**Kick-off: folding survey quadcopter**

Regional water and land authorities map dikes, rivers and building plots from the air, and most now want their own aircraft. They buy by open tender, weigh price against repair cost, and keep aircraft at depots that have only hand tools and little shelf space for spares. We will offer a folding quadcopter with a stabilised camera. Plan on 2,000 a year.

What it must do:
- Motor diagonal 725 mm, to suit the calibration stands already at the depots.
- Carry 3 kg besides the camera. Payload plates have four M3 screws at 40 mm (fore and aft) by 52 mm, and payloads stand up to 200 mm below them.
- Weigh 4.4 kg ready to fly, with battery and camera but no payload.
- Lift at least 1.5 times its weight with the full payload.
- Fly 25 minutes with the camera alone and 12 minutes with 3 kg, landing with a fifth of the charge left.
- Run on 22.8 V packs, which the depots' chargers take. Pack and camera change by hand, without tools.
- Stow upright in a van bay 450 x 450 mm and 480 mm high, with nothing taken off.
- Point the camera straight down and 25 degrees above level, and hold the horizon through 40 degrees of bank. Crews will turn the camera round and round by hand; nothing may tear.
- Survive a level touchdown at 1 m/s with full payload.
- Work on through light rain, from 0 to 40 °C.
- Share spares between corners wherever possible.

Tenders close near €13,000, so works cost should stay under €4,500 with battery and camera.

We assemble in house and have an electronics line and a small machine shop. Our usual suppliers do sheet metal, forgings, castings, rubber, profiles, plastics, composites, springs and printed parts.

## Design

**How big a rotor fits**

I start with the rotors, because the 725 mm diagonal limits them and they decide endurance. With the motors 486 mm apart fore and aft, a 460 mm propeller still leaves just over 20 mm between neighbouring discs, after a 3.5 degree tilt of each rotor. A 380 mm propeller would need about a fifth more power for the same lift, and hover with the camera would drop from 27 minutes to 22, under the 25 asked.

I size for 4.8 kg empty, 0.36 kg above my tally, so 7.8 kg with payload: 7.8 x 9.81 / 4 = 19 N a rotor. The motor I pick gives 34 N at 5,800 rpm for 0.73 N m, against a peak of 0.75. At 19 N it needs 0.73 x 19 / 34 = 0.41 N m, under its rated 0.45, so by its rating it can hover loaded; how warm it gets at 40 °C has to be measured. It drives the propeller directly; a gearbox would add mass and a wearing part.

Shaft power at full thrust is 0.73 x 607 = 443 W, and it falls with thrust to the power 1.5. With 15% lost in motors and drivers, and 1.5 A for the electronics, that gives me about 18 A from the pack in hover and 37 A with 3 kg, at the 4.44 kg of my tally. Six 10 Ah pouch cells in series make the 22.8 V, and four fifths of them last 27 and 13 minutes. Cells of 14 Ah would last 33 and 17 minutes, but they weigh 6 x 222 x 4 / 14 = 380 g more, and the aircraft would come to 4.8 kg.

**Four arms in a 450 mm bay**

The arms must fold. Folding them downward would put them among legs, camera and payload, so they swing 105 degrees along the flanks, front arms back and rear arms forward. They would collide at one height, so the front hinges sit 59 mm above the rear ones. The rear arms fold first.

For the lock I weigh a sprung pin against a screwed collar. A pin 20 mm from the hinge with 0.1 mm of play lets the motor, 251 mm out, wander by 1.3 mm, and it gets worse with wear. A collar with an M30 x 3 thread, half of it on the arm's root and half on a tongue of the hinge fork, draws the two together and leaves no play. It costs the crew a few turns of the hand.

The arm is a 20 x 18 mm carbon tube. Full thrust at its root end gives 34 x 204 / 270 = 26 MPa. Fork and root are die-cast A380 aluminium, with the bores for pin and bushes reamed afterwards. I expect peaks near 80 MPa in the fork, half its yield; that needs a strain gauge.

Depots want few spares, so one fork serves all four corners, either way up, and so does one root. The tube has two notches at one end, and the one used sets the tilt for a left-handed or right-handed corner. Only the plastic shoulders and the blades are handed.

**What holds it together**

The shells could be the structure, but thin plastic would have to carry four arms and two legs through a few screws. A stack of carbon plates is light, yet has no faces on its flanks for hinges and legs. I use two upright side frames, 65 mm apart, with the battery between them, tied by a lower deck, an upper deck and a nose tie. Thrust at one motor pulls about 110 N on each of two M3 screws in a hinge's foot, and the frame has a boss under each.

The cost aim settles how the frames are made. Milling one from solid would turn over four fifths of the block to chips; at 2,000 aircraft a year a die pays. Casting also gives me ribs only where legs and arms load the frame, a 1.5 mm web with open bays, and lands that take heat from the motor drivers. It asks for draft, mostly 2 degrees. Magnesium would be a third lighter; I stay with aluminium for price and for its behaviour in rain.

Lower deck, nose tie and the belly's two camera bars are laser-cut 5052 sheet. The upper deck, full of posts and wells, is moulded in PA6-GF30, as are pods, collars and blades. The shells are PC-ABS with 1.5 mm walls. Propeller hubs are milled from 7075, their top plates stamped.

**Battery, payload and camera want the same place**

A pack under the belly would take the payload's place, and one on top would shade the satellite aerials. It therefore slides in from the tail. Two sprung buttons pull its barbs out of the frames: 3.2 mm of travel for 2.6 mm of barb. The live contacts lie sunk in the pack, and the blades stand in the aircraft.

The payload's four standoffs are clinched into the lower deck from above, so the load pulls on their heads. They end 256 mm above the ground, which leaves 56 mm under a 200 mm payload. That sets the legs: a 16 x 14 mm carbon strut on each side, with a tubular skid.

The camera hangs under the nose on four soft dampers, with three direct-drive motors. The pitch axis runs through its centre of mass. If balance is 2 mm out, 0.22 kg costs 0.004 N m of the pitch motor's rated 0.014. Roll has about 0.28 kg, so 0.005 of 0.04 N m. Yaw turns about an axis that is upright in level flight, and has most of its 0.04 N m for inertia. A looped ribbon would do for yaw in flight, but not for crews who keep turning the head, so a slip ring sits in the yaw motor's shaft. Two thumb screws release the camera, and a key lets it back in one way only.

**Rain comes in with the cooling air**

Computer and radio give off 14 W. A sealed hull would cook them, so a fan draws air through a grille on the hump. At its free flow of 7 m³/h the air warms by 6 K; even at half flow, by 12 K. Rain comes in too, so the air has its own gasketed channel, down through a hollow extruded heat sink and out of the belly. Most other openings have membranes, seals or drains, and the shells' seams overlap.

Motor leads run inside the arm tubes. At each hinge they bend round an 11 mm roller on the pin, and loose turns in the tube pay out as the arm folds. Each arm has a keyed plug at the foot of its hinge. To change an arm, the depot undoes the collar, takes out one screw and a keeper, slides out the pin and pulls the plug.

Assembly begins with the lower deck and both frames, the right one loose. The heat sink slides in between and draws the frames to width. Then come nose, upper deck, belly, side shells and cover, and after them legs, arms, propellers, camera and battery.

**Against the memo**

- Diagonal: met, 726 mm.
- Payload: 3 kg met for lift, as below, and on the given screws; whether the 1.5 mm lower deck bears it at touchdown has to be worked out. The 200 mm of height is missed at the front: it is there only behind the camera, whose sweep reaches just under the front pair. The gimbal must hang further forward, clear of the payload plate. The lower deck ends 6 mm ahead of the hangers' front screws, so how far, on what, and what that does to the balance, has to be worked out.
- Mass: missed by about 40 g. With 14 Ah cells it would be 4.8 kg; the 10 Ah ones take off 0.38, and the foam that fills the case beside them adds 0.02, so 4.44 kg with cables. Those 40 g, and what the thicker skid caps and wider ribs add, must be saved elsewhere, and the aircraft weighed.
- Lift: met, 4 x 34 / (7.44 x 9.81) = 1.9.
- Endurance: 27 and 13 minutes by calculation, against 25 and 12; to be tested. The losses are my guess and cells give less in the cold, so pack and drive must be measured at 0 °C too.
- Supply and changes by hand: met, 22.8 V, no tools. Charging is open: the depots' chargers need a lead to the pack's blade socket, and that lead isn't in the model yet.
- Stowage: met, about 330 long, 400 wide over the folded blades and 420 high.
- Camera: met for tilt and for turning by hand, with stops at 93 degrees down and 43 up, and none on yaw. The horizon is met looking ahead, with 48 degrees of roll, and looking sideways, where the upward tilt must take the bank; the 25 degrees asked for tilt, with a little to spare, would not do for that. With the camera tilted up and rolled as well, its front corner passes close under the yaw arm, so the arm is tall enough to leave over 2 mm there.
- Touchdown: missed on paper, and to be tested. I estimate 230 N a skid, so 230 x 107 / 166 = 148 MPa in the strut, well under the 400 or so that such carbon tube bears. The side frame's leg seat comes close to yield, may pass it at its corners, and is the weak spot. Even 230 N presumes 3.7 J / 230 N = 16 mm of give, more than strut and 6 mm of foam have. The skids need thicker foam caps and the seat wider ribs, sized with a drop test. Lifting the aircraft by a folded arm also loads the frame hard; I have yet to work out that moment, and the frame's ribs must be sized for it too.
- Rain and temperature: to be tested. The seams have no gaskets, so I claim no IP number.
- Spares: met; drivers, forks, roots, tubes, pods and motors suit any corner.
- Cost: not costed; parts, tooling and assembly must be added up against the €4,500 before release. Cast frames, shared corner parts and one pattern of driver board for all four motors serve it.

The model that follows still has the old gimbal position, skid caps and leg seats. I won't release it until all three are changed, the aircraft weighs 4.4 kg and a loaded drop has passed.

design.py (build123d, millimetres) builds the pieces and their assembly, and ends with product, the parts list, where each made piece names the folder of its shop programs. Its other words: bodies: what moves as one, the first standing still; joins: how the copies of a body hold; joints: a tree, each at 0 in the pose drawn; stops: copies that meet at the end of a range; springs: their two ends; cables: drawn only; order: each copy with the way it comes from, and how far; show: about six seconds of the product at work; bends: pressed aside as the other moves; carries: the load of its use; yearly: how many are made in a year; spec: the ratings, loads, sizes and flows of such a product; drives: what moves each axis; tools: tool points with their payload; balances: it walks, flies, swims or balances. Part 1 of 5:

FILE: design.py
"""Folding survey quadcopter, 725 mm, with a slide-in battery and a three-axis gimbal camera. +x is the nose, +y the aircraft's left."""

import math
from collections import defaultdict
from functools import cache

from build123d import *


# ---- Fuselage. A facet is (x, y, z, heading, tilt): a point on it and the way it faces; each has a twin across the centre plane.
WALL = 1.5
CORNER_R, RIB_R, SHUT_OFF = 0.9, 0.6, 3.5  # in a moulding's inside corners and at the roots of its ribs; the lean of an edge where the mould's halves shut on each other
CHIMNEY_R = 0.4  # at the outer root of the cover's chimney, where the hump leaves little room
FLANK_Y, ROOF_Z, DECK_Z, TAIL_X = 43, 381, 391, -134
SEAM_Y, SEAM_Z, SEAM_LOW_Z, SEAM_KNEES, SEAM_GAP = 35, 302, 278, (-61, -38), 0.2
NOSE = (118, 0, 386, 0, 13.5)
NOSE_CORNER = (116, SEAM_Y, ROOF_Z, 32, 11.5)
FLANK = [(0, FLANK_Y, 0, 90, 0), (0, SEAM_Y, ROOF_Z, 90, 80), (TAIL_X, SEAM_Y, 0, 132, 0), (-127, SEAM_Y, ROOF_Z, 150, 42), NOSE_CORNER]
CHEEK = [(0, 47.5, 377, 90, 19), (0, SEAM_Y, ROOF_Z - 0.5, 90, 80), (0, FLANK_Y, 324, 90, -54), (-81, 47.5, 377, 150, -3), (46, FLANK_Y, 378, 83, 12), (-32, 61, 337, 20, -56)]
ROOF = [(0, 0, ROOF_Z, 0, 90), (TAIL_X, 0, 367, 180, 2), (-127, 0, ROOF_Z, 180, 45), NOSE, (116, SEAM_Y, ROOF_Z, 18, 13)]
SPINE = [(0, 0, DECK_Z, 0, 90), (0, SEAM_Y - 0.5, ROOF_Z, 90, 22), (-48, SEAM_Y - 0.5, ROOF_Z + 2, 96, 45), (-124, 0, ROOF_Z, 180, 46), (117.6, 0, 386, 0, 13.5), (114.8, 34, 386, 18, 13.5)]
HUMP = [(80, 0, 419, 0, 84), (0, 29.5, DECK_Z, 90, 22), (55, 0, DECK_Z, 180, 39), (55, 17, DECK_Z, 132, 35), (117.3, 0, 386, 0, 13.5)]
RAIL_X, RAIL_Z, RAIL_SCREWS, RAIL_SCREW_Y = -26, 392, (-41, -11), 31
RAIL = [(0, 0, RAIL_Z, 0, 90), (0, 41.5, ROOF_Z, 90, 30), (RAIL_X + 28, 0, ROOF_Z, 0, 25), (RAIL_X - 28, 0, ROOF_Z, 180, 25)]
RAIL_INNER_Y, RAIL_RECESS = 25, (19, 4, 0.5)
GRILLE_X, GRILLE_LENGTH, GRILLE_SLOTS, GRILLE_PITCH, GRILLE_FRAME = 67, 14, 7, 3.6, (17, 27.5, 0.5)
PORT_X, PORT_Y, PORT_SIZE, PORT_TETHER, TETHER_D = 33, 16, (20, 10), 9, 2.4
LAP, LAP_PLAY, SIDE_LAP, BELLY_LIP = 2, 0.15, (-124.5, 126), (7.5, 76, 2.6)  # the seams overlap all along, so that rain runs off outside; lip, where it is stout: from, to, height
NOSE_LIP, LIP_T = [(121, 41.6), (125.5, 41.6), (128.1, 41), (131.9, 35.1), (135.6, 25)], 1.2  # it runs on round the chin: x, y
EYE_GUARD, EYE_GUARD_PLAY = (26.3, 34.8, 313), 0.3  # under each front camera the lip rises as a guard, and shuts the cover's notch: from and to across the nose, top
GATE_TAB, GATE_TAB_AT = (18, 1.1), (BELLY_LIP[0] + 12, FLANK_Y - WALL - 0.72)  # the belly is gated on a tab of its left lip, as high as the cameras' guards
RAIL_DAM, TAIL_DRAINS = (46, 3), [(-122, 15), (-122, -15)]  # a wall on the side shell under each rail: length, height
TOP_FINDER_X, TOP_FINDER_Z, FINDER_SIZE = -79, DECK_Z + 1.2, (20, 9)
SCALLOP = [(-121, 375), (-102, 375), (-102, 356), (-121, 349)]  # x, z
CHEEK_GROOVE = [(-63, 33), (-31.5, 33), (-2, 3.5), (3, 3.5), (-30, 36.5), (-63, 36.5)]  # x, and down the cheek from its top
AIR_SLOT = (-110, 366, 4.5, 14)  # x, z, width, height
BELLY_FLOOR_Z = 261.7  # its inner face
BELLY = [(0, FLANK_Y, SEAM_Z, 90, -4), (0, 0, BELLY_FLOOR_Z - WALL, 0, -90), (97, 0, 298, 0, -17), (-70, 0, 280, 180, -10)]
WAIST = [(0, FLANK_Y, SEAM_Z, 90, -1), (0, 0, 257, 0, -90), (-42, 0, 257, 0, -25), (-112, 0, 280, 180, -10)]
TAIL_Z = 245
TAIL = [(0, FLANK_Y + 0.3, SEAM_Z, 90, -1), (0, 0, TAIL_Z, 0, -90), (-98, 0, TAIL_Z, 0, -55), (TAIL_X, 0, SEAM_LOW_Z, 180, -1), (TAIL_X, SEAM_Y + 1, SEAM_LOW_Z, 132, -1), (-62, 0, SEAM_LOW_Z, 0, -10)]
CHIN = [(0, FLANK_Y - 0.4, SEAM_Z, 90, -2), (0, FLANK_Y, SEAM_Z - 3, 90, -62), (137.5, 0, SEAM_Z, 0, -2), (137.5, 0, SEAM_Z - 3, 0, -72), (135, SEAM_Y, SEAM_Z, 32, -2), (0, 0, 291, 0, -90), (78, 0, SEAM_Z, 180, -10)]
REAR_EYE_Y, REAR_EYE_Z, TAIL_VENT_Z, TAIL_VENTS, TAIL_VENT_PITCH = 28, 255.5, 264.5, 9, 7
DOWN_EYE_X, STEREO_BAR = -107, (68, 13.8, 3.04)
EYE_RIM, EYE_BODY, EYE_CORNER, FINDER_BODY = 2, (9.4, 10.8), 3.6, (18, 7)  # behind its rim a camera is oblong, which clocks it
FRONT_EYE_Y, FRONT_EYE_Z, FRONT_EYE_X, EYE_D, EYE_LENGTH = 37, 316, 138, 12, 13
BELLY_SCREWS = [(-12, 26), (-12, -26)]
BELLY_BOSS = (8.4, 4.8)  # round each standoff; it bears on the lower deck, and the floor stays off the standoff's end: outside, bore
PAYLOAD_X, PAYLOAD_THREADS, PAYLOAD_STANDOFF = -12, (40, 52), 12  # four open M3 threads under the centre of mass; their ends stand clear of belly, screw heads and port cover
PAYLOAD_PORT_X, GIMBAL_PORT_X = -2, 23
FRONT_VENTS = (90, 9, 7)  # x, count, pitch
CHIN_MEMBRANE, CHIN_MEMBRANE_DOWN = (64, 18, 0.3), 18  # behind them: its size, and how far down the belly's front its middle lies
TAIL_MEMBRANE, TAIL_MEMBRANE_UP = (64, 5, 0.3), 0.5  # behind the tail's air holes: its size, and how far above them its middle lies
TAIL_SCREW = (-90, 0)

# ---- Inner frame
FRAME_Y, WEB, PAD_Y, FRAME_LOW, FRAME_TOP, CAST_DRAFT = 32.6, 1.5, 38, 268, 368, 2
FRAME_RIM, WINDOW_R, LAND_Y = 1.7, 3, FRAME_Y + 1.8  # lands on the web seat the drivers' pads and the heat sink's screws
FRAME_OUTLINE = [(-123.5, FRAME_LOW), (76.5, FRAME_LOW), (76.5, 306), (96, 328), (114, 328), (114, 366), (104, 374), (72, 374), (66, FRAME_TOP), (-123.5, FRAME_TOP)]
# The web stays only beside the ribs and under what is fixed to it. Windows: x, z, length, height; bays: their corners
FRAME_WINDOWS = [(-95, 346, 21, 35), (-64, 359.5, 24, 8), (-39, 345.5, 8, 35), (-17.5, 342, 8, 26), (9, 358.5, 22, 6.5)]
FRAME_BAYS = [[(-71, 275), (-61, 275), (-61, 281), (-51, 281), (-51, 275), (-39, 275), (-39, 318), (-71, 318)],
              [(5, 275), (17, 275), (17, 281), (35, 281), (35, 305), (5, 305)],
              [(44, 272), (67, 272), (67, 281), (72, 281), (72, 305), (44, 305)],
              [(29, 328), (43, 328), (43, 312), (58, 312), (58, 346), (29, 346)]]
FRAME_RIB_Z = 323
FRAME_GATE = (-36, 26)  # on the lower edge, by the leg's ribs; a notch in the lower deck clears its stub: place, length
# Ribs take the moments of the legs and arms to the decks: place, from, to and width
FRAME_UPRIGHTS = [(-109.5, 269, 367, 3), (-76, 269, 324, 3), (74.6, 272, 373, 3), (103.5, 329, 373, 3)]
FRAME_BEAMS = [(365.3, -24, 104.5, 5), (334, 74.5, 104.5, 3), (309, -9, 76, 4.5), (FRAME_RIB_Z, -110, -29, 3), (310, -110, -75, 3.5), (274, -113, -75, 2.6)]
NOSE_BRACE = ((72.5, 306.5), (95, 332), 5)  # from the lower beam up to the front hinge: from, to, width
TAIL_RIB = (-109.5, 3.2, [(294, PAD_Y - 0.5), (302, 39.9), (340, 39.9), (358, PAD_Y - 0.5)])  # the rear upright is deeper where its arm bends it most: place, width, and its crest as z, y
SOCKET_Y, MAST_X, MAST_WIDTH = 40.8, -28, 8  # the deep ribs that seat a leg gather into a mast between the two drivers
LEG_RIBS = [((-31.5, 269), (-31.5, 290), 5.5), ((-30, 286), (-30, 326), 10), ((-16, 269), (-16, 316), 4.5), ((-0.5, 269), (-0.5, 304), 5.5), ((0.5, 301), (-27, 324.5), 5.5)]  # from, to, width
GUIDE_X, GUIDE_Y, GUIDE_T, GUIDE_PLAY = (-123, 34), 25, 1.6, 0.2  # the battery's ledge, and the rib beside it
TOP_SCREWS_X, LOW_SCREWS_X = (-112, -26, 50), (-115, -56, -16, 22, 72)
POWER_X, POWER_SIZE, POWER_Z, LUG_Y, POWER_LUGS_Z, POWER_LUG = 42, (63, 84, 2), 318, 28, (283, 353), 4.5
BAR_X, BAR_LUGS_Z, BAR_LUG, RADAR_Z, TIE_T = 114, (333, 359), 6, 345, 1.9
SINK_X, SINK_LOW, SINK_HIGH, SINK_FINS, SINK_SCREWS_Z = 67, 270, 366, 7, (316, 350)
SINK_HALF, SINK_STOCK, SINK_LEAD_IN = FRAME_Y - 0.05, 0.6, (4, 1)  # its flanks are milled, and set the gap between the frames; lead-in: length, depth
SINK_BLOCK = (6, 7)  # along each flank, for the screws: depth, width
SINK_NOTCHES, SINK_NOTCH, SINK_NOTCH_R = [(9.5, 21.5), (51, 75)], 8, 5.5  # between the screws the flanks are milled away: from and to along the sink, depth
# Cooling air, and the rain that comes with it, has a channel of its own: grille, chimney, fan well, hollow heat sink, slots in the belly
DUCT_X, DUCT, DUCT_WALL, GASKET, GASKET_SQUEEZED, WELL, WELL_Z = 59.5, (12, 28), 1.2, 3, 2, 30.6, 385
COMPUTER_Z, COMPUTER_HOLES_Z, RADIO_Z, RADIO_HOLES_Z = 333, (-23, 23), 285.5, (-10, 10)
DRIVERS_X, DRIVER_Z, DRIVER_Y, DRIVER_SIZE, DRIVER_HOLES = (2.5, -58.5), 343, 36.4, (50, 28, 1.6), [(u, v) for u in (-11.5, 21.7) for v in (10.5, -10.5)]
THERMAL_PAD, THERMAL_PAD_AT = (22, 18, 2.5), 5.5  # squeezed to 2 between a driver's four screws
ARM_PLUG, ARM_PLUG_BACK, ARM_PLUG_Y, ARM_SOCKET_SPIGOT = (15, 17), 3, 41, (10, 12)  # under each hinge
SUPPLY_PLUG, SUPPLY_LENGTHS, SUPPLY_NOSE, SUPPLY_PITCH = (10.2, 5.2), (12, 9), 5, 5  # XT30, in each driver's supply leads; lengths: socket, plug
SUPPLY_PLUGS = [(29, FRAME_Y + WEB, 320), (-8, PAD_Y, 362.7)]  # on the frame's outer side
LOWER_DECK, LOWER_DECK_T, LOWER_DECK_WINDOWS = (-124, 79, 37.5), 1.52, [(-106.5, 0, 19, 50), (-60, 0, 46, 38), (13, 0, 46, 36), (44, 0, 5, 22), (DUCT_X, 0, 21, 36)]
UPPER_DECK_T, PILLAR_Z = 2, 380
FLIGHT_X, FLIGHT_Z, FLIGHT_SIZE, FLIGHT_HOLES = -28, 374, (70, 50, 1.6), (62, 42)
PATCH_X, FAN_X, FAN_Z, FAN_SIDE, FAN_PITCH, HELIX_X = -104, 64, 374, 30, 24, 94
INERTIAL_X, INERTIAL_SIZE = 33, (20, 15, 8)

# ---- Battery
PACK_Z, PACK_FRONT, PACK_REAR, PACK_SIZE, PACK_WALL, PACK_DRAFT, PACK_CORNER = 317, 35.7, -133.5, (64.4, 94), 1.4, 0.55, 0.8
CAP_RIM, CAP_FACE, CAP_HALF, CAP_WALL = -129, -141, 34.6, 1.6
CAP = [(CAP_FACE, 0, 0, 180, 0), (CAP_FACE, 18, 0, 160, 0), (CAP_RIM, CAP_HALF, 0, 92, 0), (CAP_RIM, 0, 366.6, 180, 88), (CAP_FACE, 0, 361, 180, 45), (CAP_RIM, 0, 268.2, 180, -88)]
BULKHEAD_X, BULKHEAD_T, BULKHEAD_TONGUE, PACK_VENT_Z, VENT_D = -114.5, 1.5, (1.2, 2), 278, 2.5  # it shuts the cells' room ahead of the latches; tongue: thickness, length
LATCH_Z, LATCH_TRAVEL, LATCH_PAD, LATCH_CATCH_X, LATCH_SPRING = 332, 3.2, (15, 29), -121, (4, 0.5, 12, 17)  # spring: outside, wire, fitted, free; 5 to 8.5 N
BARB, BARB_UNDERCUT = 2.6, 5  # how far it reaches into the frame, and the angle that draws it in under a pull
OVERTRAVEL, BLADE_MATED = 1.5, 5.2  # the pack can go so far past its catch before it meets the plug, and the plug's gasket pushes it back onto the barbs
CASE_PIP = (296, 5)  # the case is gated on this: height, diameter
PLUG_GASKET, GASKET_BEAD = ((58, 37, 6), (45, 24)), (1.6, 1.8)  # size and opening; the bead on the case that squeezes it 25%, and 50% at the end of the overtravel
BUTTON_Z, BUTTON_D, CAP_DIMPLES_Z = 308, 12, (321, 344)
CELL, CELL_COUNT, CELL_X, TAB_Z, TAB_WIDTH = (132, 6.3, 85), 6, -47, 22, 20  # thick foam on both sides leaves the stack room to swell
TAB_BOARD_X, TAB_BOARD_SIZE, STRAP_Y, STRAP_SLOT, STRAP_ENDS = 21.5, (54, 76, 1.6), 20.5, (9, 1.2), (-6, -38.3)
PACK_BOARD_X, PACK_BOARD_SIZE, PLUG_Z, PLUG_SIZE, SOCKET_FLANGE, FLANGE_SCREW_Y = 26.8, (56, 84, 1.6), 318, (32, 10), (46, 14), 19.5
PLUG_BLADES, BLADE_SLOT, BLADE_PLAY = [(-12.5, 1.5), (-8.5, 1.5), (-2, 0.8), (2, 0.8), (8.5, 1.5), (12.5, 1.5)], 6.4, 0.3  # place and thickness of each
CELL_PAD, EDGE_PAD, END_PAD, BOARD_PAD, INERTIAL_PAD, FOAM_CORNER = (120, 78, 11.5), (120, 44, 3), (23, 76, 2), (54, 76, 3), (20, 15, 6), 4  # foam
RIBBON_LANE, TAB_WAY = 5, (2, TAB_WIDTH + 2)  # between the two end pads; a tab's slot in the board pad
TAB_COVER, TAIL_WINDOW, PACK_RIB = (56.6, 70, 1.2), (30, 9), 1.2
# Ribs in the case's closed end bear on bare lanes of the battery board: from and to, as the board sees them
PACK_RIBS = [((-26, 9), (-26, 34.1)), ((26, 9), (26, 34.1)), ((-26, 33.5), (26, 33.5)), ((-13, -37.5), (13, -37.5)), ((-4, -37.5), (-4, -24)), ((-27, -13), (-11, -13))]

# ---- Arms. s runs along the arm from the fuselage's flank; +y of a hinge is the side to which it folds.
ARM_HEADING, ARM_LENGTH, ROTOR_TILT, FOLD = 56, 273.5, 3.5, 105
FRONT_ROOT, REAR_ROOT = (89, 351), (-91, 292)  # x, z
TUBE_D, TUBE_BORE, GLUE_GAP = 20, 18, 0.1
SHOULDER_BASE, SHOULDER_END, SHOULDER_END_D, SHOULDER_SLOT = (29, 27.5), 31, 38, 25
PIN_AT, PIN_D, PIN_LENGTH, PIN_PLAY, PIN_GRIP = (22, 2), 4, 28, 0.02, 0.03  # a hole is reamed over size by the play, or under size by the grip
KEEPER, ROLLER = (14.5, 5, 0.91), (11, 4.1, 8.8)  # the strip under the pin, and the roller on it that the leads bend round
TUBE_KEY, TUBE_KEY_PLAY = (4, 3), 0.1  # a lug in a notch clocks each glued tube
SHOULDER_SCREW, SHOULDER_FLOOR = (13, PIN_AT[1]), 2
FORK_HALF, FORK_GAP, FORK_BACK, FORK_FOOT, FORK_SCREWS, TONGUE_END = 13, 9.5, -8, (30, 47, 3.5), (16, 36), 58
FORK_FOOT_SHIFT, SHELL_SCREW_SHIFT = 0.5, 22
TONGUE_CHEEK, NEST_CORNER, NEST_PLAY = ((29, 4.5), (TONGUE_END, -4)), 5, 0.3  # the ears run on as cheeks, which make the tongue a channel: their edge, and the web in its corners
BUSH_SEAT, BUSH_GRIP = 5.5, 0.03  # reamed H7; a wrapped bush stands this much over it
HINGE_SEAL, SEAL_GRIP = (38, 52, 1), 0.25  # behind the shell's window, stretched round the fork's foot and the arm's socket
ROOT_D, ROOT_START, ROOT_END, ROOT_SPIGOT, KNUCKLE = 24, 33, 69, 28, (4.5, 8.7)
ROOT_BORE, ROOT_SLEEVE = 15, (12.2, 11.3)  # the bore at its mouth, and the sleeving in it
ROOT_CORE = (8.4, 10.8, 31)  # a core under the root's thread, drawn out between the knuckle's ears: width, reach from the axis, depth
BACK_GROOVE = ((4, 24), 8.4, 3)  # the fork's back is cored between the knuckle's ears: from and to, width, depth
EAR_WINDOW = [(-2.5, 3), (4, -6), (8, -6), (8, 3)]  # through both ears, under the shoulder
LOCK_D, LOCK_PITCH, LOCK_CORE, LOCK_START, LOCK_RIBS, LOCK_HALF = 30, 3, 26, 41, 5, 8  # M30 x 3, on the flanks only
COLLAR_D, COLLAR_LENGTH, COLLAR_FLUTES, COLLAR_LIP, COLLAR_BORE = 38, 40, 12, 2.5, 28
COLLAR_HOME = ROOT_END + COLLAR_LIP - COLLAR_LENGTH
POD_D, POD_LOW, POD_HIGH, POD_NECK, POD_SPIGOT, POD_WALL = 56, -17, 18, 44, 22, 1.5
POD_BORE, TOWER_D, TOWER_RIB = 15.2, 9.6, (1.3, 20)  # the spigot's bore at its mouth; a motor screw's tower at its foot, and the rib that ties it to the wall: root, height
LAMP_X, LAMP_SIZE, POST_X, POST_LENGTH, POST_LEAN = 21.5, (11, 22, 12), 1.5, 90, 3
POST_FOOT, POST_WALL = (22, 21), 1.6
POST_TONGUE, TONGUE_SOCKET = (7, 12), (12, 4.8, 1)  # two tongues of the post are glued into the pod: width, length; a socket's length and width, and its shift toward a motor screw's tower
MOTOR_Z, MOTOR_D, MOTOR_H, MOTOR_SEAT, MOTOR_CIRCLE, PROP_SCREWS = 11, 55, 22, 1.5, 30, 12  # four M3 on a 30 mm circle, two M3 at 12 mm
LIMITER, DRAIN_D, DRAIN_Y = (4.5, 3, 6.3, 0.8), 2.5, 19  # a motor screw's sleeve: diameter, length, and its flange's
PIVOT_R, PIVOT_D, HUB_SIZE, HUB_BLOCK, HUB_HIGH = 19, 5, (52, 16, 3.2), (20, 14), 10
BLADE_EYE, BLADE_ROOT_T, BLADE_SWING, HUB_PLATE, HUB_PLATE_HOLE = 8.5, 5.2, 93, (50, 20, 1.52), 3.2
BLADE_BUSH = (7, 5.04, 5)
BLADE_LAND, BLADE_LAND_RISE = ((10, 6.5), (27, 3.5)), 0.4  # the flat on a blade's root: place and half width of each end
# Blade sections from the pivot out: x, leading y, trailing y, pitch, thickness, edge thickness, drop
BLADE = [(16, BLADE_EYE, -BLADE_EYE, 0, BLADE_ROOT_T, BLADE_ROOT_T, 0), (26, 8.6, -10, 7, 4.6, 2.4, 0), (36, 8.8, -17, 16, 4, 1.2, 0), (46, 9, -29, 19, 3.7, 0.9, 0),
         (80, 10, -25, 15, 3.2, 0.9, 0), (125, 9, -20, 11, 2.6, 0.9, 1), (165, 7.5, -16, 9, 2, 0.9, 2), (195, 5.5, -14, 8, 1.6, 0.9, 3), (205, 1.5, -13.5, 7, 1.4, 0.9, 3.4), (211, -7, -13, 7, 1.1, 0.9, 3.6)]
BLADE_CORNER, BLADE_TIP = 3, 7  # the sections at which the outline turns
# Corner: front, left, where its collar stands, its rotor's angle from the arm, how far its blades are folded
CORNERS = {"front left": (1, 1, COLLAR_HOME, 75.5, 3), "front right": (1, -1, 183, 105, 6.5), "rear left": (-1, 1, 191, 118.5, 3.5), "rear right": (-1, -1, 150, 66, 0)}

# ---- Legs
LEG_X, SKID_Y, SKID_Z, LEG_TOP_Z, SKID_LENGTH = -16, 177, 14, 292, 298
LEG_LEAN = math.degrees(math.atan2(SKID_Y - SOCKET_Y, LEG_TOP_Z - SKID_Z))
LEG_D, LEG_BORE, SKID_CAP, SKID_VENT = 16, 14, (28, 28), 3
TEE_HALF, TEE_HIGH, TEE_FLOOR, TEE_D, TEE_MOUTH, TEE_TAPER = 26, 38, 10, 19.6, 19, 10
TEE_CROTCH = [(4, 21, 7), (9, 16.5, 8.4), (13, 12.4, 9.4), (18, 10.6, TEE_D / 2), (23, 9.9, TEE_D / 2), (TEE_HIGH - TEE_TAPER, TEE_D / 2, TEE_D / 2)]  # height, half length, half width
SOCKET_MOUTH, SOCKET_D, SOCKET_HIGH, SOCKET_THREAD, SOCKET_FOOT, SOCKET_SCREWS = 63, 25, 48, 19, (39, 266, 301, 3), (31, (277, 294))  # M25 x 1.5, two longer than the collar takes
SOCKET_EAVE, LEG_NOTCH_Z = 2.4, FRAME_LOW + 0.5  # the foot's top edge falls outward by this, so that rain runs off; below its notch the belly runs on behind the foot
PLUG_LENGTH, PLUG_FLANGE, PLUG_SPIGOT, KEY_AT, KEY_D, KEY_SLOT, PLUG_BORE = 33, (22, 3), 25, 29, 3, 3.2, 10
PLUG_D, PLUG_HOLLOW = 19, (16, 31)  # in the socket the plug is a wide, thin tube: its seat, and the diameter and depth of its counterbore
SOCKET_CORE = [(8.4, PLUG_LENGTH + 1), (8, 40), (5.5, SOCKET_HIGH - 2.5)]  # beyond the plug's seat: radius, height
CROSS_PIN_D, CROSS_PIN_Z, CROSS_PIN_GRIP = 2, -20, 0.02  # clocks the plug in its strut
LEG_COLLAR, LEG_COLLAR_BORE, SOCKET_PITCH = (35, 17, 15), 17.5, 1.5  # diameter, above and below the socket's mouth

# ---- Gimbal
GIMBAL_X, CAMERA_Z, GIMBAL_YAW, GIMBAL_ROLL = 64, 171, -30, 40
DAMPER_AT, DAMPER_Z, DAMPER_HIGH, DAMPER_NECK = 38, 227, 9, 5
HANGER_T, HANGER_Y, HANGER_SCREWS = 1.9, 31.5, (18, 24.5)
SPIDER_Z, SPIDER_T, COUPLING_HIGH = 250, 2.5, 12
BIG_MOTOR, SMALL_MOTOR = (28, 16, 16), (21, 12, 12)  # diameter, length, screw circle
SHAFT, YAW_SHAFT = (7, 4), (11, 8.3)  # the motors' hollow shafts: outside, bore
ROLL_SWING, PITCH_SWING, STOP_PEG = (-48, 48), (-43, 93), (2, 1.8)  # a peg in a groove of the motor ends each; peg: diameter, length
SLIP_RING, SLIP_FLANGE, SLIP_ROTOR = (7.9, 14), (10, 1), (3.3, 6.5)  # diameter and length; it lies in the yaw motor's shaft, so that yaw turns without end
GIMBAL_PLUG, PLUG_CUP, PLUG_FLAT, CONTACT_T = (25.9, 6.5, 2.5), 21.4, 9.5, 2  # diameter, height, floor; the cup's flat clocks the contact disc
YAW_LEAD_X, YAW_LEAD_SLOT = 8, (1.2, 3.4)  # the yaw stator's ribbon comes up through the plug's floor to the contacts
PLUG_GATE = (0, -12.2, 0)  # a flat on the plug keeps its gate's vestige off the coupling's bore
GIMBAL_KEY, KEY_ABOVE, KEY_PLAY, SOCKET_PEG = (2, 6), 2.5, 0.1, (2, 6.2)  # the pin that lets the camera in one way only; peg: diameter, and how far off centre
YAW_ARM_BACK, ROLL_ARM_BACK, ARM_T = 53, 37, 4
PITCH_X, CAMERA_Y = 8, 4  # the pitch axis runs through the camera's centre of mass, and the camera's offset balances the pitch motor about the roll axis
CABLE_HOLE, CABLE_BUSH, HEAD_SUNK = 5, 4.6, 0.3
RIBBON_SEAL, RIBBON_SLIT, MEMBRANE = (5.6, 3.6, 7, 1), (3.2, 0.7), (20, 10, 0.3)  # seal: diameter and length of its shank, and of its head
CAMERA_SIZE, CAMERA_REAR, CAMERA_SPLIT, CAMERA_FRONT, CAMERA_R, CAMERA_WALL = (56, 54), -22, 20, 41, 11, 1.6
LENSES = [(10, 1, 22), (-12, 9, 13), (-12, -8, 15)]  # y, z, diameter
FIN_PLATE, FIN_PLATE_X = (31, 33), 4

TAP_DRILL = {2: 1.6, 2.5: 2.05, 3: 2.5}
X, Y, Z = Vector(1, 0, 0), Vector(0, 1, 0), Vector(0, 0, 1)
ON_BASE = (Align.CENTER, Align.CENTER, Align.MIN)


# ---------------------------------------------------------------- shared features
def way(heading, tilt=0):
    h, t = math.radians(heading), math.radians(tilt)
    return Vector(math.cos(t) * math.cos(h), math.cos(t) * math.sin(h), math.sin(t))


def slope(degrees):
    return math.tan(math.radians(degrees))


def side_plane(y):
    """Sketch plane for (x, z); it looks toward -y."""
    return Plane.XZ.offset(-y)


def post(at, along, d, length, draft=0.0):
    """A round boss or bore; it narrows by the draft as it goes."""
    plane = Plane(at, z_dir=along)
    return Solid.make_cone(d / 2, d / 2 - length * slope(draft), length, plane) if draft else Solid.make_cylinder(d / 2, length, plane)


def slab(x, y, z):
    """A block between two values on each axis."""
    return Solid.make_box(*(abs(b - a) for a, b in (x, y, z)), Plane((min(x), min(y), min(z))))


def pad(plane, size, radius, length, draft=0.0):
    """A rounded rectangular pad or pocket that stands on a plane, with draft."""
    shrink = abs(length) * slope(draft)
    with BuildPart() as part:
        for offset_by, less in ((0, 0), (length, shrink)):
            with BuildSketch(plane.offset(offset_by)):
                RectangleRounded(size[0] - 2 * less, size[1] - 2 * less, max(radius - less, 0.25))
        loft(ruled=True)
    return part.part


def rim(plane, inside, wall, radius, length, draft=0.0):
    """A rectangular wall that stands on a plane round an opening, and thins by the draft as it rises."""
    with BuildPart() as part:
        add(pad(plane, [v + 2 * wall for v in inside], radius + wall, length, draft))
        add(pad(plane, inside, radius, length, -draft), mode=Mode.SUBTRACT)
    return part.part


def outline(points, radius=0.0):
    with BuildSketch() as sketch:
        area = sum(a[0] * b[1] - a[1] * b[0] for a, b in zip(points, [*points[1:], points[0]]))
        Polygon(*(points if area > 0 else points[::-1]), align=None)
        if radius:
            fillet(sketch.vertices(), radius)
    return sketch.sketch


def rounded(corners):
    """An outline through (x, y, radius) corners."""
    with BuildSketch() as sketch:
        add(outline([c[:2] for c in corners]))
        for x, y, radius in corners:
            fillet(sketch.vertices().sort_by_distance((x, y, 0))[0], radius)
    return sketch.sketch


def turned(points, axis=Axis.Z):
    """A solid of revolution from (radius, length) points."""
    with BuildPart() as part:
        revolve(Plane.XZ * outline(points) if axis == Axis.Z else outline([(b, a) for a, b in points]), axis)
    return part.part


def faceted(facets, radius, inset=0.0, bounds=((-200, 200), (-80, 80), (220, 440))):
    """A convex body under its facets, with rounded edges; inset gives the room inside it."""
    with BuildPart() as body:
        add(slab(*bounds))
        for x, y, z, heading, tilt in facets:
            for side in (1, -1) if heading % 180 else (1,):
                normal = way(side * heading, tilt)
                split(bisect_by=Plane(Vector(x, side * y, z) - normal * inset, z_dir=normal), keep=Keep.BOTTOM)
        open_end = lambda e: any(abs(v - limit) < 1e-4 for v, limits in zip(e.center(), bounds) for limit in limits)
        fillet([e for e in body.edges() if not open_end(e)], max(radius - inset, 0.6))
    return body.part


def creases(part, where=lambda at: True):
    """The sharp inside edges of a part, of those whose middle lies where asked."""
    beside, found = defaultdict(list), []
    for face in part.faces():
        for edge in face.edges():
            beside[edge].append(face)
    for edge, faces in beside.items():
        if len(faces) == 2 and where(at := edge @ 0.5):
            a, b = (face.normal_at(at) for face in faces)
            if a.get_angle(b) > 1 and part.is_inside(at + (a - b).normalized() * 0.05):
                found.append(edge)
    return found


def hole(at, along, d, depth, tap=False, blind=False, sink=0, ream=False):
    """A machined hole: its mouth, the way it runs, and whether it is tapped, blind, countersunk or reamed."""
    return dict(at=Vector(at), along=Vector(along), d=d, depth=depth, tap=tap, blind=blind, sink=sink, ream=ream)


def bores(holes):
    """What the drills, taps and countersinks take away."""
    tools = []
    for h in holes:
        r, depth = h["d"] / 2, h["depth"]
        mouth = [(0, -1), (h["sink"] / 2, -1), (h["sink"] / 2, 0), (r, h["sink"] / 2 - r)] if h["sink"] else [(0, -0.5), (r, -0.5)]
        core = TAP_DRILL[h["d"]] / 2 if h["tap"] else r
        foot = [(r, depth), (core, depth), (core, depth + 1.5), (0, depth + 1.5 + 0.6 * core)] if h["blind"] else [(r, depth), (0, depth)]
        tools.append(Plane(h["at"], z_dir=h["along"]) * turned(mouth + foot))
    return tools


def machined(casting, holes):
    with BuildPart() as part:
        add(casting)
        add(bores(holes), mode=Mode.SUBTRACT)
    return part.part


def mirrored(piece, plane=Plane.XZ):
    with BuildPart() as part:
        add(piece)
        mirror(about=plane, mode=Mode.REPLACE)
    return part.part


# ---------------------------------------------------------------- fuselage shells
ROOTS = [(1, *FRONT_ROOT), (-1, *REAR_ROOT)]
SHELL_SCREWS = [(x + end * SHELL_SCREW_SHIFT, z) for end, x, z in ROOTS]  # under the shoulders


def below_seam(lift):
    """All that lies under the seam between side shells and belly."""
    (rear, front), high, low = SEAM_KNEES, SEAM_Z + lift, SEAM_LOW_Z + lift
    with BuildPart() as part:
        extrude(Plane.XZ * outline([(-190, 200), (190, 200), (190, high), (front, high), (rear, low), (-190, low)]), 90, both=True)
    return part.part


def fork_window(end, x, z):
    return pad(Plane((x + end * FORK_FOOT_SHIFT, FLANK_Y + 1, z), X, -Y), (FORK_FOOT[0] + 1, FORK_FOOT[1] + 1), 4.5, 7.5)


def eye_pod(side, grow=0.0):
    """The fairing of a front stereo camera."""
    with BuildPart() as part:
        for x, width, radius in ((BAR_X - 9, 12, 5.4), (BAR_X + 2, 21, 9.9), (FRONT_EYE_X - 1.5, 20.2, 9.6), (FRONT_EYE_X, 18, 8.6)):
            with BuildSketch(Plane.YZ.offset(x)):
                with Locations((side * FRONT_EYE_Y, FRONT_EYE_Z)):
                    RectangleRounded(width + 2 * grow, width + 2 * grow, radius + grow)
        loft(ruled=True)
    return part.part


def shell_screw_wells():
    return [post((x, FLANK_Y + 1, z), -Y, 6.8, FLANK_Y + 1 - PAD_Y - 1.6, 2) for x, z in SHELL_SCREWS]


def latch_room():
    """In a side shell, round the battery's latch button."""
    return pad(Plane((CAP_FACE + 2, SEAM_Y - 1, LATCH_Z), X, Y), (2 * (LATCH_PAD[0] + OVERTRAVEL) + 0.8, LATCH_PAD[1] + 2.6), 3.4, 10, SHUT_OFF)


@cache
def flank(inset):
    with BuildPart() as part:
        add(faceted(FLANK, 4, inset, ((-200, 200), (30, 80), (250, 440))))
        add(faceted(CHEEK, 2.5, inset, ((-200, 200), (SEAM_Y + 2, 80), (250, 440))))
        fillet(creases(part.part), CORNER_R + inset)
    return part.part


def roof_lap(play=0.0):
    """The inner half of a side shell's wall runs on under the cover's edge, but for the rail."""
    edge = lambda inset: section(flank(inset), side_plane(SEAM_Y), mode=Mode.PRIVATE)
    with BuildPart() as lap:
        extrude(edge(WALL / 2 - play), LAP + play, dir=-Y)
        if not play:
            extrude(edge(WALL), LAP, dir=-Y, mode=Mode.SUBTRACT)
            add(slab((RAIL_SCREWS[0] - 6, RAIL_SCREWS[1] + 6), (0, 80), (220, 440)), mode=Mode.SUBTRACT)
            add([slab((-200, BAR_X), (0, 80), (220, FRAME_TOP + 1)), slab((0, 200), (0, 80), (220, FRONT_EYE_Z + 14))], mode=Mode.SUBTRACT)
    return lap.part


def side_lap(play=0.0):
    """The inner half of the belly's wall runs on up behind the side shell's edge."""
    (rear, front), (low_knee, high_knee), rise = SIDE_LAP, SEAM_KNEES, BELLY_LIP[2] + 2 * play
    seam = lambda lift: [(rear - 2 * play, SEAM_LOW_Z + lift), (low_knee, SEAM_LOW_Z + lift), (high_knee, SEAM_Z + lift), (front + 2 * play, SEAM_Z + lift)]
    with BuildPart() as lap:
        extrude(side_plane(FLANK_Y - WALL / 2 - 0.1 + play) * outline(seam(-1) + seam(rise)[::-1]), WALL / 2 + play, dir=-Y)
        add(pad(Plane((LEG_X, FLANK_Y + 1, SEAM_Z), X, -Y), (SOCKET_FOOT[0] - 2, 12), 1, 4, -2), mode=Mode.SUBTRACT)  # over the leg's socket the shell keeps its whole wall
    return lap.part


@cache
def make_side_shell_left():
    with BuildPart() as shell:
        add(flank(0))
        add(flank(WALL), mode=Mode.SUBTRACT)
        split(bisect_by=side_plane(SEAM_Y), keep=Keep.BOTTOM)
        add([below_seam(0), side_lap(LAP_PLAY)], mode=Mode.SUBTRACT)
        add(roof_lap())
        add(pad(Plane((RAIL_X, SEAM_Y, ROOF_Z + RAIL_DAM[1] / 2 - 0.5), X, Y), (RAIL_DAM[0], RAIL_DAM[1] + 1), 0.8, LIP_T, 2))
        for x, z in SHELL_SCREWS:
            add(post((x, FLANK_Y - 1, z), -Y, 10, FLANK_Y - 1 - PAD_Y, 2))
            add(post((x, FLANK_Y, z), -Y, 3.4, 8), mode=Mode.SUBTRACT)
        add([*shell_screw_wells(), *(fork_window(*root) for root in ROOTS), eye_pod(1, 0.4), latch_room()], mode=Mode.SUBTRACT)
        x, z, width, height = AIR_SLOT
        add(pad(Plane((x, FLANK_Y + 1, z), X, -Y), (width, height), 1.5, 4), mode=Mode.SUBTRACT)
        extrude(side_plane(FLANK_Y - 0.6) * outline(SCALLOP, 4), 2, dir=Y, taper=-30, mode=Mode.SUBTRACT)
        cheek = Plane(CHEEK[0][:3], X, way(*CHEEK[0][3:]))
        extrude(cheek.offset(-0.4) * outline(CHEEK_GROOVE, 0.8), 1, dir=cheek.z_dir, taper=-30, mode=Mode.SUBTRACT)
    return shell.part


def make_side_shell_right():
    return mirrored(make_side_shell_left())


@cache
def roof(inset):
    with BuildPart() as part:
        add(faceted(ROOF, 3, inset, ((-200, 200), (-SEAM_Y - 3, SEAM_Y + 3), (280, 440))))
        add(faceted(SPINE, 2.5, inset, ((-200, 200), (-80, 80), (ROOF_Z - (2.5 if inset else 1), 440))))
        add(faceted(HUMP, 5, inset, ((-200, 200), (-80, 80), (DECK_Z - (4 if inset else 3), 440))))
        if not inset:
            fillet(creases(part.part, lambda at: at.Z > DECK_Z - 3), CORNER_R)  # round the hump's foot
            fillet(creases(part.part, lambda at: at.X < RAIL_X), RIB_R)  # and the spine's
    return part.part


def rail(side, inset):
    """One of the two accessory rails on the cover's edges."""
    body = faceted(RAIL, 2, inset, ((-200, 200), (RAIL_INNER_Y + inset, 80), (ROOF_Z - 2.5 if inset else ROOF_Z + 0.1, 440)))
    return body if side > 0 else mirrored(body)


PILLARS = [(x, side * RAIL_SCREW_Y) for x in RAIL_SCREWS for side in (1, -1)]
TAIL_LAMP = (-128.5, 0, ROOF_Z - 2.5)


def cover_notches():
    """The mouth of the battery bay, and the ways of the two front cameras."""
    return [slab((-200, -100), (-80, 80), (250, 367)), *(pad(Plane((BAR_X, side * FRONT_EYE_Y, FRONT_EYE_Z - 15), Y, X), (21.8, 51.8), 10.3, 30) for side in (1, -1))]


def cover_pins():
    """The screw holes of the rails, and the tail lamp's pocket."""
    return [post((x, y, PILLAR_Z - 1), Z, 3.7, 14, 0.6) for x, y in PILLARS] + [pad(Plane(TAIL_LAMP, Y, Z).offset(-6), (20.4, 4.4), 1, 12, 0.6)]


TOP_PORTS = [Plane((PORT_X, side * PORT_Y, DECK_Z), side * X, Z) for side in (1, -1)]
PAYLOAD_PORT, GIMBAL_PORT = (Plane((x, 0, BELLY_FLOOR_Z - WALL), Y, -Z) for x in (PAYLOAD_PORT_X, GIMBAL_PORT_X))


def port_cuts(port):
    """A port's opening, the hole for its cover's tether, and the recess that lets a nail under its tab."""
    return [pad(port.offset(-WALL - 1), PORT_SIZE, 3, WALL + 2), port * post((0, -PORT_TETHER, 1), -Z, TETHER_D, WALL + 2), port * pad(Plane((0, PORT_SIZE[1] / 2 + 4.5, -0.7)), (10, 5), 2, 1.5, -10)]


def chimney():
    """Leads from the grille down to the fan's well."""
    with BuildPart() as part:
        add(rim(Plane((FAN_X, 0, WELL_Z + GASKET_SQUEEZED)), (WELL, WELL), 1.4, 2.5, 40, -0.6))
        add(roof(WALL / 3), mode=Mode.INTERSECT)
    return part.part


def grille_frame():
    length, width, proud = GRILLE_FRAME
    with BuildPart() as frame:
        add(pad(Plane((GRILLE_X, 0, DECK_Z)), (length, width), 1.5, 30, 0.6))
        add(faceted(HUMP, 5, -proud, ((-200, 200), (-80, 80), (DECK_Z - 3, 440))), mode=Mode.INTERSECT)
    return frame.part

@cache
def make_top_cover():
    with BuildPart() as cover:
        add(roof(0))
        add(slab((-200, 200), (SEAM_GAP - SEAM_Y, SEAM_Y - SEAM_GAP), (SEAM_Z + SEAM_GAP, 440)), mode=Mode.INTERSECT)
        add([roof_lap(LAP_PLAY), mirrored(roof_lap(LAP_PLAY))], mode=Mode.SUBTRACT)
        add([rail(side, 0) for side in (1, -1)])
        add(pad(Plane((TOP_FINDER_X, 0, DECK_Z - 0.5), Y, Z), (29, 18), 8.9, 2, 35))  # bezel of the upward range finder
        add(pad(Plane(TAIL_LAMP, Y, Z).offset(-5.5), (29, 10), 3, 10, 8))  # hood of the tail lamp
        add(grille_frame())
        add([roof(WALL), rail(1, WALL), rail(-1, WALL)], mode=Mode.SUBTRACT)
        add([pad(Plane((RAIL_X, side * RAIL_SCREW_Y, RAIL_Z - RAIL_RECESS[2])), RAIL_RECESS[:2], 1.5, 1, -20) for side in (1, -1)], mode=Mode.SUBTRACT)
        fillet(creases(cover.part, lambda at: abs(at.X - RAIL_X) < 1 and abs(at.Y) < RAIL_INNER_Y + WALL + 0.1), RIB_R)
        add([post((x, y, RAIL_Z - 1), -Z, 7, RAIL_Z - 1 - PILLAR_Z, 1) for x, y in PILLARS])
        add(cover_notches() + cover_pins(), mode=Mode.SUBTRACT)
        add([cut for port in TOP_PORTS for cut in port_cuts(port)], mode=Mode.SUBTRACT)
        add(chimney())
        fillet(creases(cover.part, lambda at: max(abs(at.X - FAN_X), abs(at.Y)) < WELL / 2 + 0.2 and roof(WALL - 0.05).is_inside(at)), RIB_R)
        fillet(creases(cover.part, lambda at: 0.2 < max(abs(at.X - FAN_X), abs(at.Y)) - WELL / 2 < 2.4 and at.Z > DECK_Z - WALL - 0.1), CHIMNEY_R)
        finder = Plane((TOP_FINDER_X, 0, TOP_FINDER_Z - WALL), Y, Z)
        add([pad(finder, [v + 0.2 for v in FINDER_SIZE], 4.5, 4), pad(finder.offset(1), [v + 0.2 for v in FINDER_BODY], 3.5, -4)], mode=Mode.SUBTRACT)
        for k in range(GRILLE_SLOTS):
            y = (k - (GRILLE_SLOTS - 1) / 2) * GRILLE_PITCH
            add(pad(Plane((GRILLE_X, y, DECK_Z - 1), X, Z), (GRILLE_LENGTH, 2.3), 0.8, 26, 0.6), mode=Mode.SUBTRACT)
    return cover.part


@cache
def tub(inset):
    with BuildPart() as part:
        for facets, radius in ((BELLY, 7), (WAIST, 5), (TAIL, 4), (CHIN, 1.5)):
            add(faceted(facets, radius, inset, ((-200, 200), (-80, 80), (220, SEAM_Z + 1))))
        if not inset:
            fillet(creases(part.part, lambda at: at.X > CHIN[-1][0] or abs(at.X - WAIST[2][0]) < 12 and at.Z < SEAM_Z - 1), CORNER_R)  # under the chin, and ahead of the waist
    return part.part


def tail_openings():
    """Rear cameras, range finder and a row of air holes."""
    holes = [post((TAIL_X - 2, side * REAR_EYE_Y, REAR_EYE_Z), X, EYE_D + 0.2, 5.5) for side in (1, -1)]
    holes.append(pad(Plane((TAIL_X - 2, 0, REAR_EYE_Z), Y, X), [v + 0.2 for v in FINDER_SIZE], 4.5, 5.5))
    return holes + [post((TAIL_X - 2, (k - TAIL_VENTS // 2) * TAIL_VENT_PITCH, TAIL_VENT_Z), X, 2, 5.5) for k in range(TAIL_VENTS)]


HANGER_HOLES = [(GIMBAL_X + dx * HANGER_SCREWS[0] / 2, side * HANGER_SCREWS[1]) for side in (1, -1) for dx in (1, -1)]
STANDOFFS, STANDOFF_HOLE = [*BELLY_SCREWS, TAIL_SCREW, *HANGER_HOLES], 4.2


def belly_notches():
    """The mouth of the battery bay, and the ways of the rear hinges and the leg sockets."""
    (end, x, z), (width, high, _), rise = ROOTS[1], FORK_FOOT, 48
    notch = lambda middle, low, half: [(middle + side * (half + up * slope(SHUT_OFF)), low + up) for side, up in ((-1, 0), (1, 0), (1, rise), (-1, rise))]
    with BuildPart() as hinge_way:
        extrude(side_plane(PAD_Y - 1.5) * outline(notch(x + end * FORK_FOOT_SHIFT, z - (high + 1) / 2, width / 2 + 0.3), 4.5), 30, dir=Y)
    with BuildPart() as mouth:
        extrude(Plane.YZ.offset(-120) * outline(notch(0, FRAME_LOW - 0.2, SEAM_Y)), 80, dir=-X)
    left = [hinge_way.part, pad(Plane((LEG_X, PAD_Y + 14, LEG_NOTCH_Z), X, Z), (SOCKET_FOOT[0] + 1, 30), 2, rise, -SHUT_OFF)]
    return [mouth.part, *left, *map(mirrored, left)]


def belly_lip():
    """Stiffens the lap between leg and chin."""
    (rear, front, high), inner, top, foot = BELLY_LIP, FLANK_Y - WALL, SEAM_Z - SEAM_GAP, SEAM_Z - 22
    section = [(inner - 1.3, SEAM_Z + high), (inner + 0.1, SEAM_Z + high), (inner + 0.1, top), (inner + 0.8, top), (inner - 0.9, foot), (inner - 1.6, foot)]
    with BuildPart() as lip:
        extrude(Plane.YZ * outline(section), front + 1, dir=X)
        add(pad(Plane(((rear + front) / 2, inner, foot - 1)), (front - rear, 10), 0.5, 30, 0.6), mode=Mode.INTERSECT)
    return lip.part


def nose_lip():
    """Stands on the chin, behind the lower edges of nose and side shells."""
    (start, edge), foot, top, (near, far, crest) = NOSE_LIP[0], SEAM_Z - 8, SEAM_Z + BELLY_LIP[2], EYE_GUARD
    both = lambda points: outline(points + [(x, -y) for x, y in points[::-1]])
    with BuildSketch(Plane.XY.offset(top)) as inside:
        add(both([(start - 5, edge), *NOSE_LIP[1:]]))
        offset(amount=-LIP_T, kind=Kind.INTERSECTION)
    with BuildSketch(Plane.XY.offset(top)) as guards:
        with Locations((FRONT_EYE_X, (near + far) / 2), (FRONT_EYE_X, -(near + far) / 2)):
            Rectangle(FRONT_EYE_X - start, far - near)
        add(both(NOSE_LIP), mode=Mode.INTERSECT)
        add(inside.sketch_local, mode=Mode.SUBTRACT)
    with BuildPart() as lip:
        add(slab((start, 200), (-80, 80), (foot, SEAM_Z - SEAM_GAP)))
        add(tub(WALL / 3), mode=Mode.INTERSECT)
        extrude(Plane.XY.offset(top) * both(NOSE_LIP), top - SEAM_Z + SEAM_GAP, dir=-Z)
        extrude(inside.sketch, top - foot, dir=-Z, taper=1, mode=Mode.SUBTRACT)
        extrude(guards.sketch, crest - top, dir=Z, taper=0.6)
        add([eye_pod(side, EYE_GUARD_PLAY) for side in (1, -1)], mode=Mode.SUBTRACT)
    return lip.part


PAYLOAD_HOLES = [(PAYLOAD_X + dx * PAYLOAD_THREADS[0] / 2, dy * PAYLOAD_THREADS[1] / 2) for dx in (1, -1) for dy in (1, -1)]


def tail_screw_well():
    return post((*TAIL_SCREW, BELLY_FLOOR_Z - WALL), -Z, 6.6, 20, -2)


@cache
def make_belly():
    with BuildPart() as belly:
        add(tub(0))
        add(tub(WALL), mode=Mode.SUBTRACT)
        add(below_seam(-SEAM_GAP), mode=Mode.INTERSECT)
        add([post((DOWN_EYE_X, side * REAR_EYE_Y, TAIL_Z - 1), Z, EYE_D + 0.2, 4) for side in (1, -1)], mode=Mode.SUBTRACT)
        add(post((*TAIL_SCREW, BELLY_FLOOR_Z), -Z, 10, BELLY_FLOOR_Z - TAIL_Z, -2))
        add(tub(0), mode=Mode.INTERSECT)
        add(tail_screw_well(), mode=Mode.SUBTRACT)
        rise = FRAME_LOW - LOWER_DECK_T - BELLY_FLOOR_Z
        add([post((x, y, BELLY_FLOOR_Z), Z, BELLY_BOSS[0], rise, 1) for x, y in STANDOFFS])
        fillet(creases(belly.part, lambda at: any(math.dist(tuple(at), (*seat, BELLY_FLOOR_Z)) < BELLY_BOSS[0] / 2 + 0.1 for seat in STANDOFFS)), RIB_R)
        add([post((x, y, BELLY_FLOOR_Z), Z, BELLY_BOSS[1], rise + 1, -1) for x, y in STANDOFFS], mode=Mode.SUBTRACT)
        add([post((x, y, 255), Z, 3.4, 9) for x, y in STANDOFFS], mode=Mode.SUBTRACT)
        add(pad(Plane((DOWN_EYE_X, 0, TAIL_Z - 1), Y, Z), [v + 0.2 for v in FINDER_SIZE], 4.5, 4), mode=Mode.SUBTRACT)
        add([side_lap(), mirrored(side_lap()), belly_lip(), mirrored(belly_lip()), nose_lip()])
        add(pad(Plane((*GATE_TAB_AT, SEAM_Z + BELLY_LIP[2])), GATE_TAB, 0.4, EYE_GUARD[2] - SEAM_Z - BELLY_LIP[2], 0.6))
        add(belly_notches(), mode=Mode.SUBTRACT)
        add([post((x, y, TAIL_Z - 1), Z, DRAIN_D, 4) for x, y in TAIL_DRAINS], mode=Mode.SUBTRACT)  # what passes the battery's cap leaves here
        add([post((x, y, 255), Z, STANDOFF_HOLE + 0.4, 9) for x, y in PAYLOAD_HOLES], mode=Mode.SUBTRACT)
        add(port_cuts(PAYLOAD_PORT) + port_cuts(GIMBAL_PORT)[:1], mode=Mode.SUBTRACT)
        add(rim(Plane((DUCT_X, 0, BELLY_FLOOR_Z)), DUCT, 1.6, 1, SINK_LOW - GASKET_SQUEEZED - BELLY_FLOOR_Z, 0.6))  # the air channel's foot
        fillet(creases(belly.part, lambda at: abs(at.Z - BELLY_FLOOR_Z) < 0.01 and abs(at.X - DUCT_X) < DUCT[0] and abs(at.Y) < DUCT[1] / 2 + 2), CORNER_R)
        fillet(creases(belly.part, lambda at: 4.5 < math.dist((at.X, at.Y), TAIL_SCREW) < 6.5), RIB_R)
        add([pad(Plane((DUCT_X, (k - 2.5) * 4.6, 259)), (DUCT[0] - 1, 3.2), 1, 4) for k in range(6)], mode=Mode.SUBTRACT)  # its outlet
        x, count, pitch = FRONT_VENTS
        add([pad(Plane((x, (k - (count - 1) / 2) * pitch, BELLY_FLOOR_Z + 6)), (3.6, 2.2), 0.8, 22) for k in range(count)], mode=Mode.SUBTRACT)  # the dry side breathes under the chin
        add(tail_openings(), mode=Mode.SUBTRACT)
    return belly.part


def make_port_cover():
    length, width = PORT_SIZE
    with BuildPart() as plug:
        with BuildSketch():
            RectangleRounded(length + 3, width + 3, 4)
            RectangleRounded(8, width / 2 + 4, 2, align=(Align.CENTER, Align.MIN))  # lift tab
            RectangleRounded(6, PORT_TETHER + 2.2, 2, align=(Align.CENTER, Align.MAX))  # tether
        extrude(amount=0.9)
        add(pad(Plane.XY, (length + 0.3, width + 0.3), 3.1, -3))
        add(pad(Plane.XY.offset(-3), (length - 2.4, width - 2.4), 1.8, 2.6, 3), mode=Mode.SUBTRACT)
        r = TETHER_D / 2 + 0.03
        with Locations((0, -PORT_TETHER)):
            add(turned([(0, 0), (r, 0), (r, -WALL), (r + 0.4, -WALL), (r - 0.3, -WALL - 1.6), (0, -WALL - 1.6)]))  # its barb
    return plug.part


def stereo_bar_flat():
    with BuildSketch() as flat:
        RectangleRounded(*STEREO_BAR[:2], 3)
        RectangleRounded(*(v + 0.1 for v in FINDER_BODY), 3.4, mode=Mode.SUBTRACT)
        with GridLocations(2 * REAR_EYE_Y, 0, 2, 1):
            RectangleRounded(*(v + 0.1 for v in EYE_BODY), EYE_CORNER, mode=Mode.SUBTRACT)
    return flat.sketch


def make_stereo_bar():
    """Seats a pair of cameras and their range finder behind the belly's wall."""
    with BuildPart() as bar:
        extrude(stereo_bar_flat(), STEREO_BAR[2])
    return bar.part


TIE_SCREWS = [(side * LUG_Y, z) for side in (1, -1) for z in BAR_LUGS_Z]
TIE_PEGS = [(side * 20, FRONT_EYE_Z + 1) for side in (1, -1)]
PEG_SLOT = 4.4  # one peg of the vision bar locates it in a hole, and the other clocks it in a slot


def nose_tie_flat():
    low, high = BAR_LUGS_Z[0] - 4.5, BAR_LUGS_Z[1] + 5
    half = [(25, FRONT_EYE_Z - 8), (25, low), (FRAME_Y - 0.3, low), (FRAME_Y - 0.3, high)]
    with BuildSketch() as flat:
        add(outline(half + [(-y, z) for y, z in half[::-1]], 2))
        with Locations((0, RADAR_Z + 1)):
            RectangleRounded(42, 20, 4, mode=Mode.SUBTRACT)
        with Locations((0, FRONT_EYE_Z + 3)):
            RectangleRounded(30, 11, 3, mode=Mode.SUBTRACT)
        with Locations(*TIE_SCREWS, TIE_PEGS[0]):
            Circle(M3_HOLE / 2, mode=Mode.SUBTRACT)
        with Locations(TIE_PEGS[1]):
            SlotOverall(PEG_SLOT, M3_HOLE, mode=Mode.SUBTRACT)
    return flat.sketch


def make_nose_tie():
    """Carries the front arms' moment from frame to frame, and backs the front cameras."""
    with BuildPart() as tie:
        extrude(nose_tie_flat(), TIE_T)
    return tie.part


def vision_bar_plate():
    with BuildPart() as plate:
        with BuildSketch(Plane.YZ.offset(BAR_X)):
            with Locations((0, (BAR_LUGS_Z[1] + 5 + FRONT_EYE_Z - 8) / 2)):
                RectangleRounded(2 * FRAME_Y - 1, BAR_LUGS_Z[1] + 13 - FRONT_EYE_Z, 3)
            with Locations((0, RADAR_Z)):
                RectangleRounded(26, 16, 3, mode=Mode.SUBTRACT)
            with Locations((0, FRONT_EYE_Z + 1)):
                RectangleRounded(32, 9, 2, mode=Mode.SUBTRACT)
            with Locations(*[(y * 1.1, z) for y, z in TIE_SCREWS]):
                RectangleRounded(12, 6.6, 3, mode=Mode.SUBTRACT)  # the screws bear on the tie
        extrude(amount=2)
        add([post((BAR_X, y, z), -X, M3_HOLE - 0.1, TIE_T, 1) for y, z in TIE_PEGS])
    return plate.part


def eye_seat(side):
    r, seat, deep = EYE_D / 2, EYE_RIM + 2, 27
    with BuildPart() as bore:
        add(turned([(0, -1), (8, -1), (r + 0.4, 2), (r + 0.1, seat), (0, seat)]))
        add(pad(Plane.XY.offset(seat), [v + 0.3 for v in EYE_BODY], EYE_CORNER, deep - seat, 0.55))
        add(post(Z * deep, Z, 8.6, 4, 18))
    return Plane((FRONT_EYE_X, side * FRONT_EYE_Y, FRONT_EYE_Z), Y, -X) * bore.part


@cache
def make_vision_bar():
    with BuildPart() as bar:
        add(vision_bar_plate())  # carries the radar
        for side in (1, -1):
            add(eye_pod(side))
            add(eye_seat(side), mode=Mode.SUBTRACT)
            add(post((BAR_X - 2, side * (FRONT_EYE_Y - 2.2), FRONT_EYE_Z), -X, 3, 10, -1), mode=Mode.SUBTRACT)  # camera lead
    return bar.part


# ---------------------------------------------------------------- inner frame
FORK_HOLES = [(x + end * FORK_FOOT_SHIFT + dx * FORK_SCREWS[0] / 2, z + dz * FORK_SCREWS[1] / 2) for end, x, z in ROOTS for dx in (1, -1) for dz in (1, -1)]
SOCKET_HOLES = [(LEG_X + dx * SOCKET_SCREWS[0] / 2, z) for dx in (1, -1) for z in SOCKET_SCREWS[1]]
DRIVER_SCREWS = [(x + end * u, DRIVER_Z + v) for x, end in zip(DRIVERS_X, (1, -1)) for u, v in DRIVER_HOLES]
EDGE_Y = (FRAME_Y + PAD_Y) / 2 + 0.3
LUGS = [(POWER_X, z, POWER_LUG) for z in POWER_LUGS_Z] + [(BAR_X - TIE_T, z, BAR_LUG) for z in BAR_LUGS_Z]
ARM_PLUGS = [(x - end * ARM_PLUG_BACK, z) for end, x, z in ROOTS]
SINK_SCREW_X = SINK_X - SINK_BLOCK[0] / 2


def pack_half(x):
    """Half the width and height of the battery's tapered case."""
    return [v / 2 - (x - PACK_REAR) * slope(PACK_DRAFT) for v in PACK_SIZE]


def battery_guides():
    """A ledge carries the pack, and a rib centres its nose on the socket; both follow the case's taper."""
    rear, front = GUIDE_X
    under = lambda x: PACK_Z - pack_half(x)[1] - 0.03
    beside = lambda x: pack_half(x)[0] + GUIDE_PLAY
    with BuildPart() as guides:
        ledge = [(rear, under(rear) - 0.8), (rear + 3, under(rear + 3)), (front, under(front)), (front, under(front) - GUIDE_T), (rear, under(rear) - GUIDE_T)]
        extrude(side_plane(FRAME_Y) * outline(ledge), FRAME_Y - GUIDE_Y, dir=-Y, taper=0.6)
        rib = [(-40, FRAME_Y + 0.5), (-40, FRAME_Y), (-25, beside(-25)), (front, beside(front)), (front + 0.1, FRAME_Y + 0.5)]
        extrude(Plane.XY.offset(FRAME_RIB_Z) * outline(rib), 1.5, both=True)
    return guides.part


def frame_rib(start, end, width, crest_y):
    (x0, z0), (x1, z1), web_y = start, end, FRAME_Y + WEB
    along = Vector(x1 - x0, 0, z1 - z0)
    return pad(Plane(((x0 + x1) / 2, web_y, (z0 + z1) / 2), along, Y), (along.length, width), 1, crest_y - web_y, CAST_DRAFT)


def leg_ribs():
    """They take a hard landing's moment from the leg's seat to both decks."""
    web_y = FRAME_Y + WEB
    ribs = [frame_rib(*rib, SOCKET_Y) for rib in LEG_RIBS]
    low = FRAME_RIB_Z - 6
    with BuildPart() as mast:
        add(pad(Plane((MAST_X, web_y, (low + FRAME_TOP - 1) / 2), X, Y), (MAST_WIDTH, FRAME_TOP - 1 - low), 1, SOCKET_Y - web_y, CAST_DRAFT))
        split(bisect_by=Plane((0, SOCKET_Y, DRIVER_Z + 2), z_dir=way(90, 8)), keep=Keep.BOTTOM)
    return [*ribs, mast.part]


def tail_rib():
    x, width, crest = TAIL_RIB
    (low, _), (high, _), web_y = crest[0], crest[-1], FRAME_Y + WEB
    with BuildPart() as rib:
        add(pad(Plane((x, web_y, (low + high) / 2), X, Y), (width, high - low), 0.8, SOCKET_Y - web_y, CAST_DRAFT))
        extrude(Plane.YZ.offset(x) * outline([(web_y, low), *((y, z) for z, y in crest), (web_y, high)]), width, both=True, mode=Mode.INTERSECT)
    return rib.part
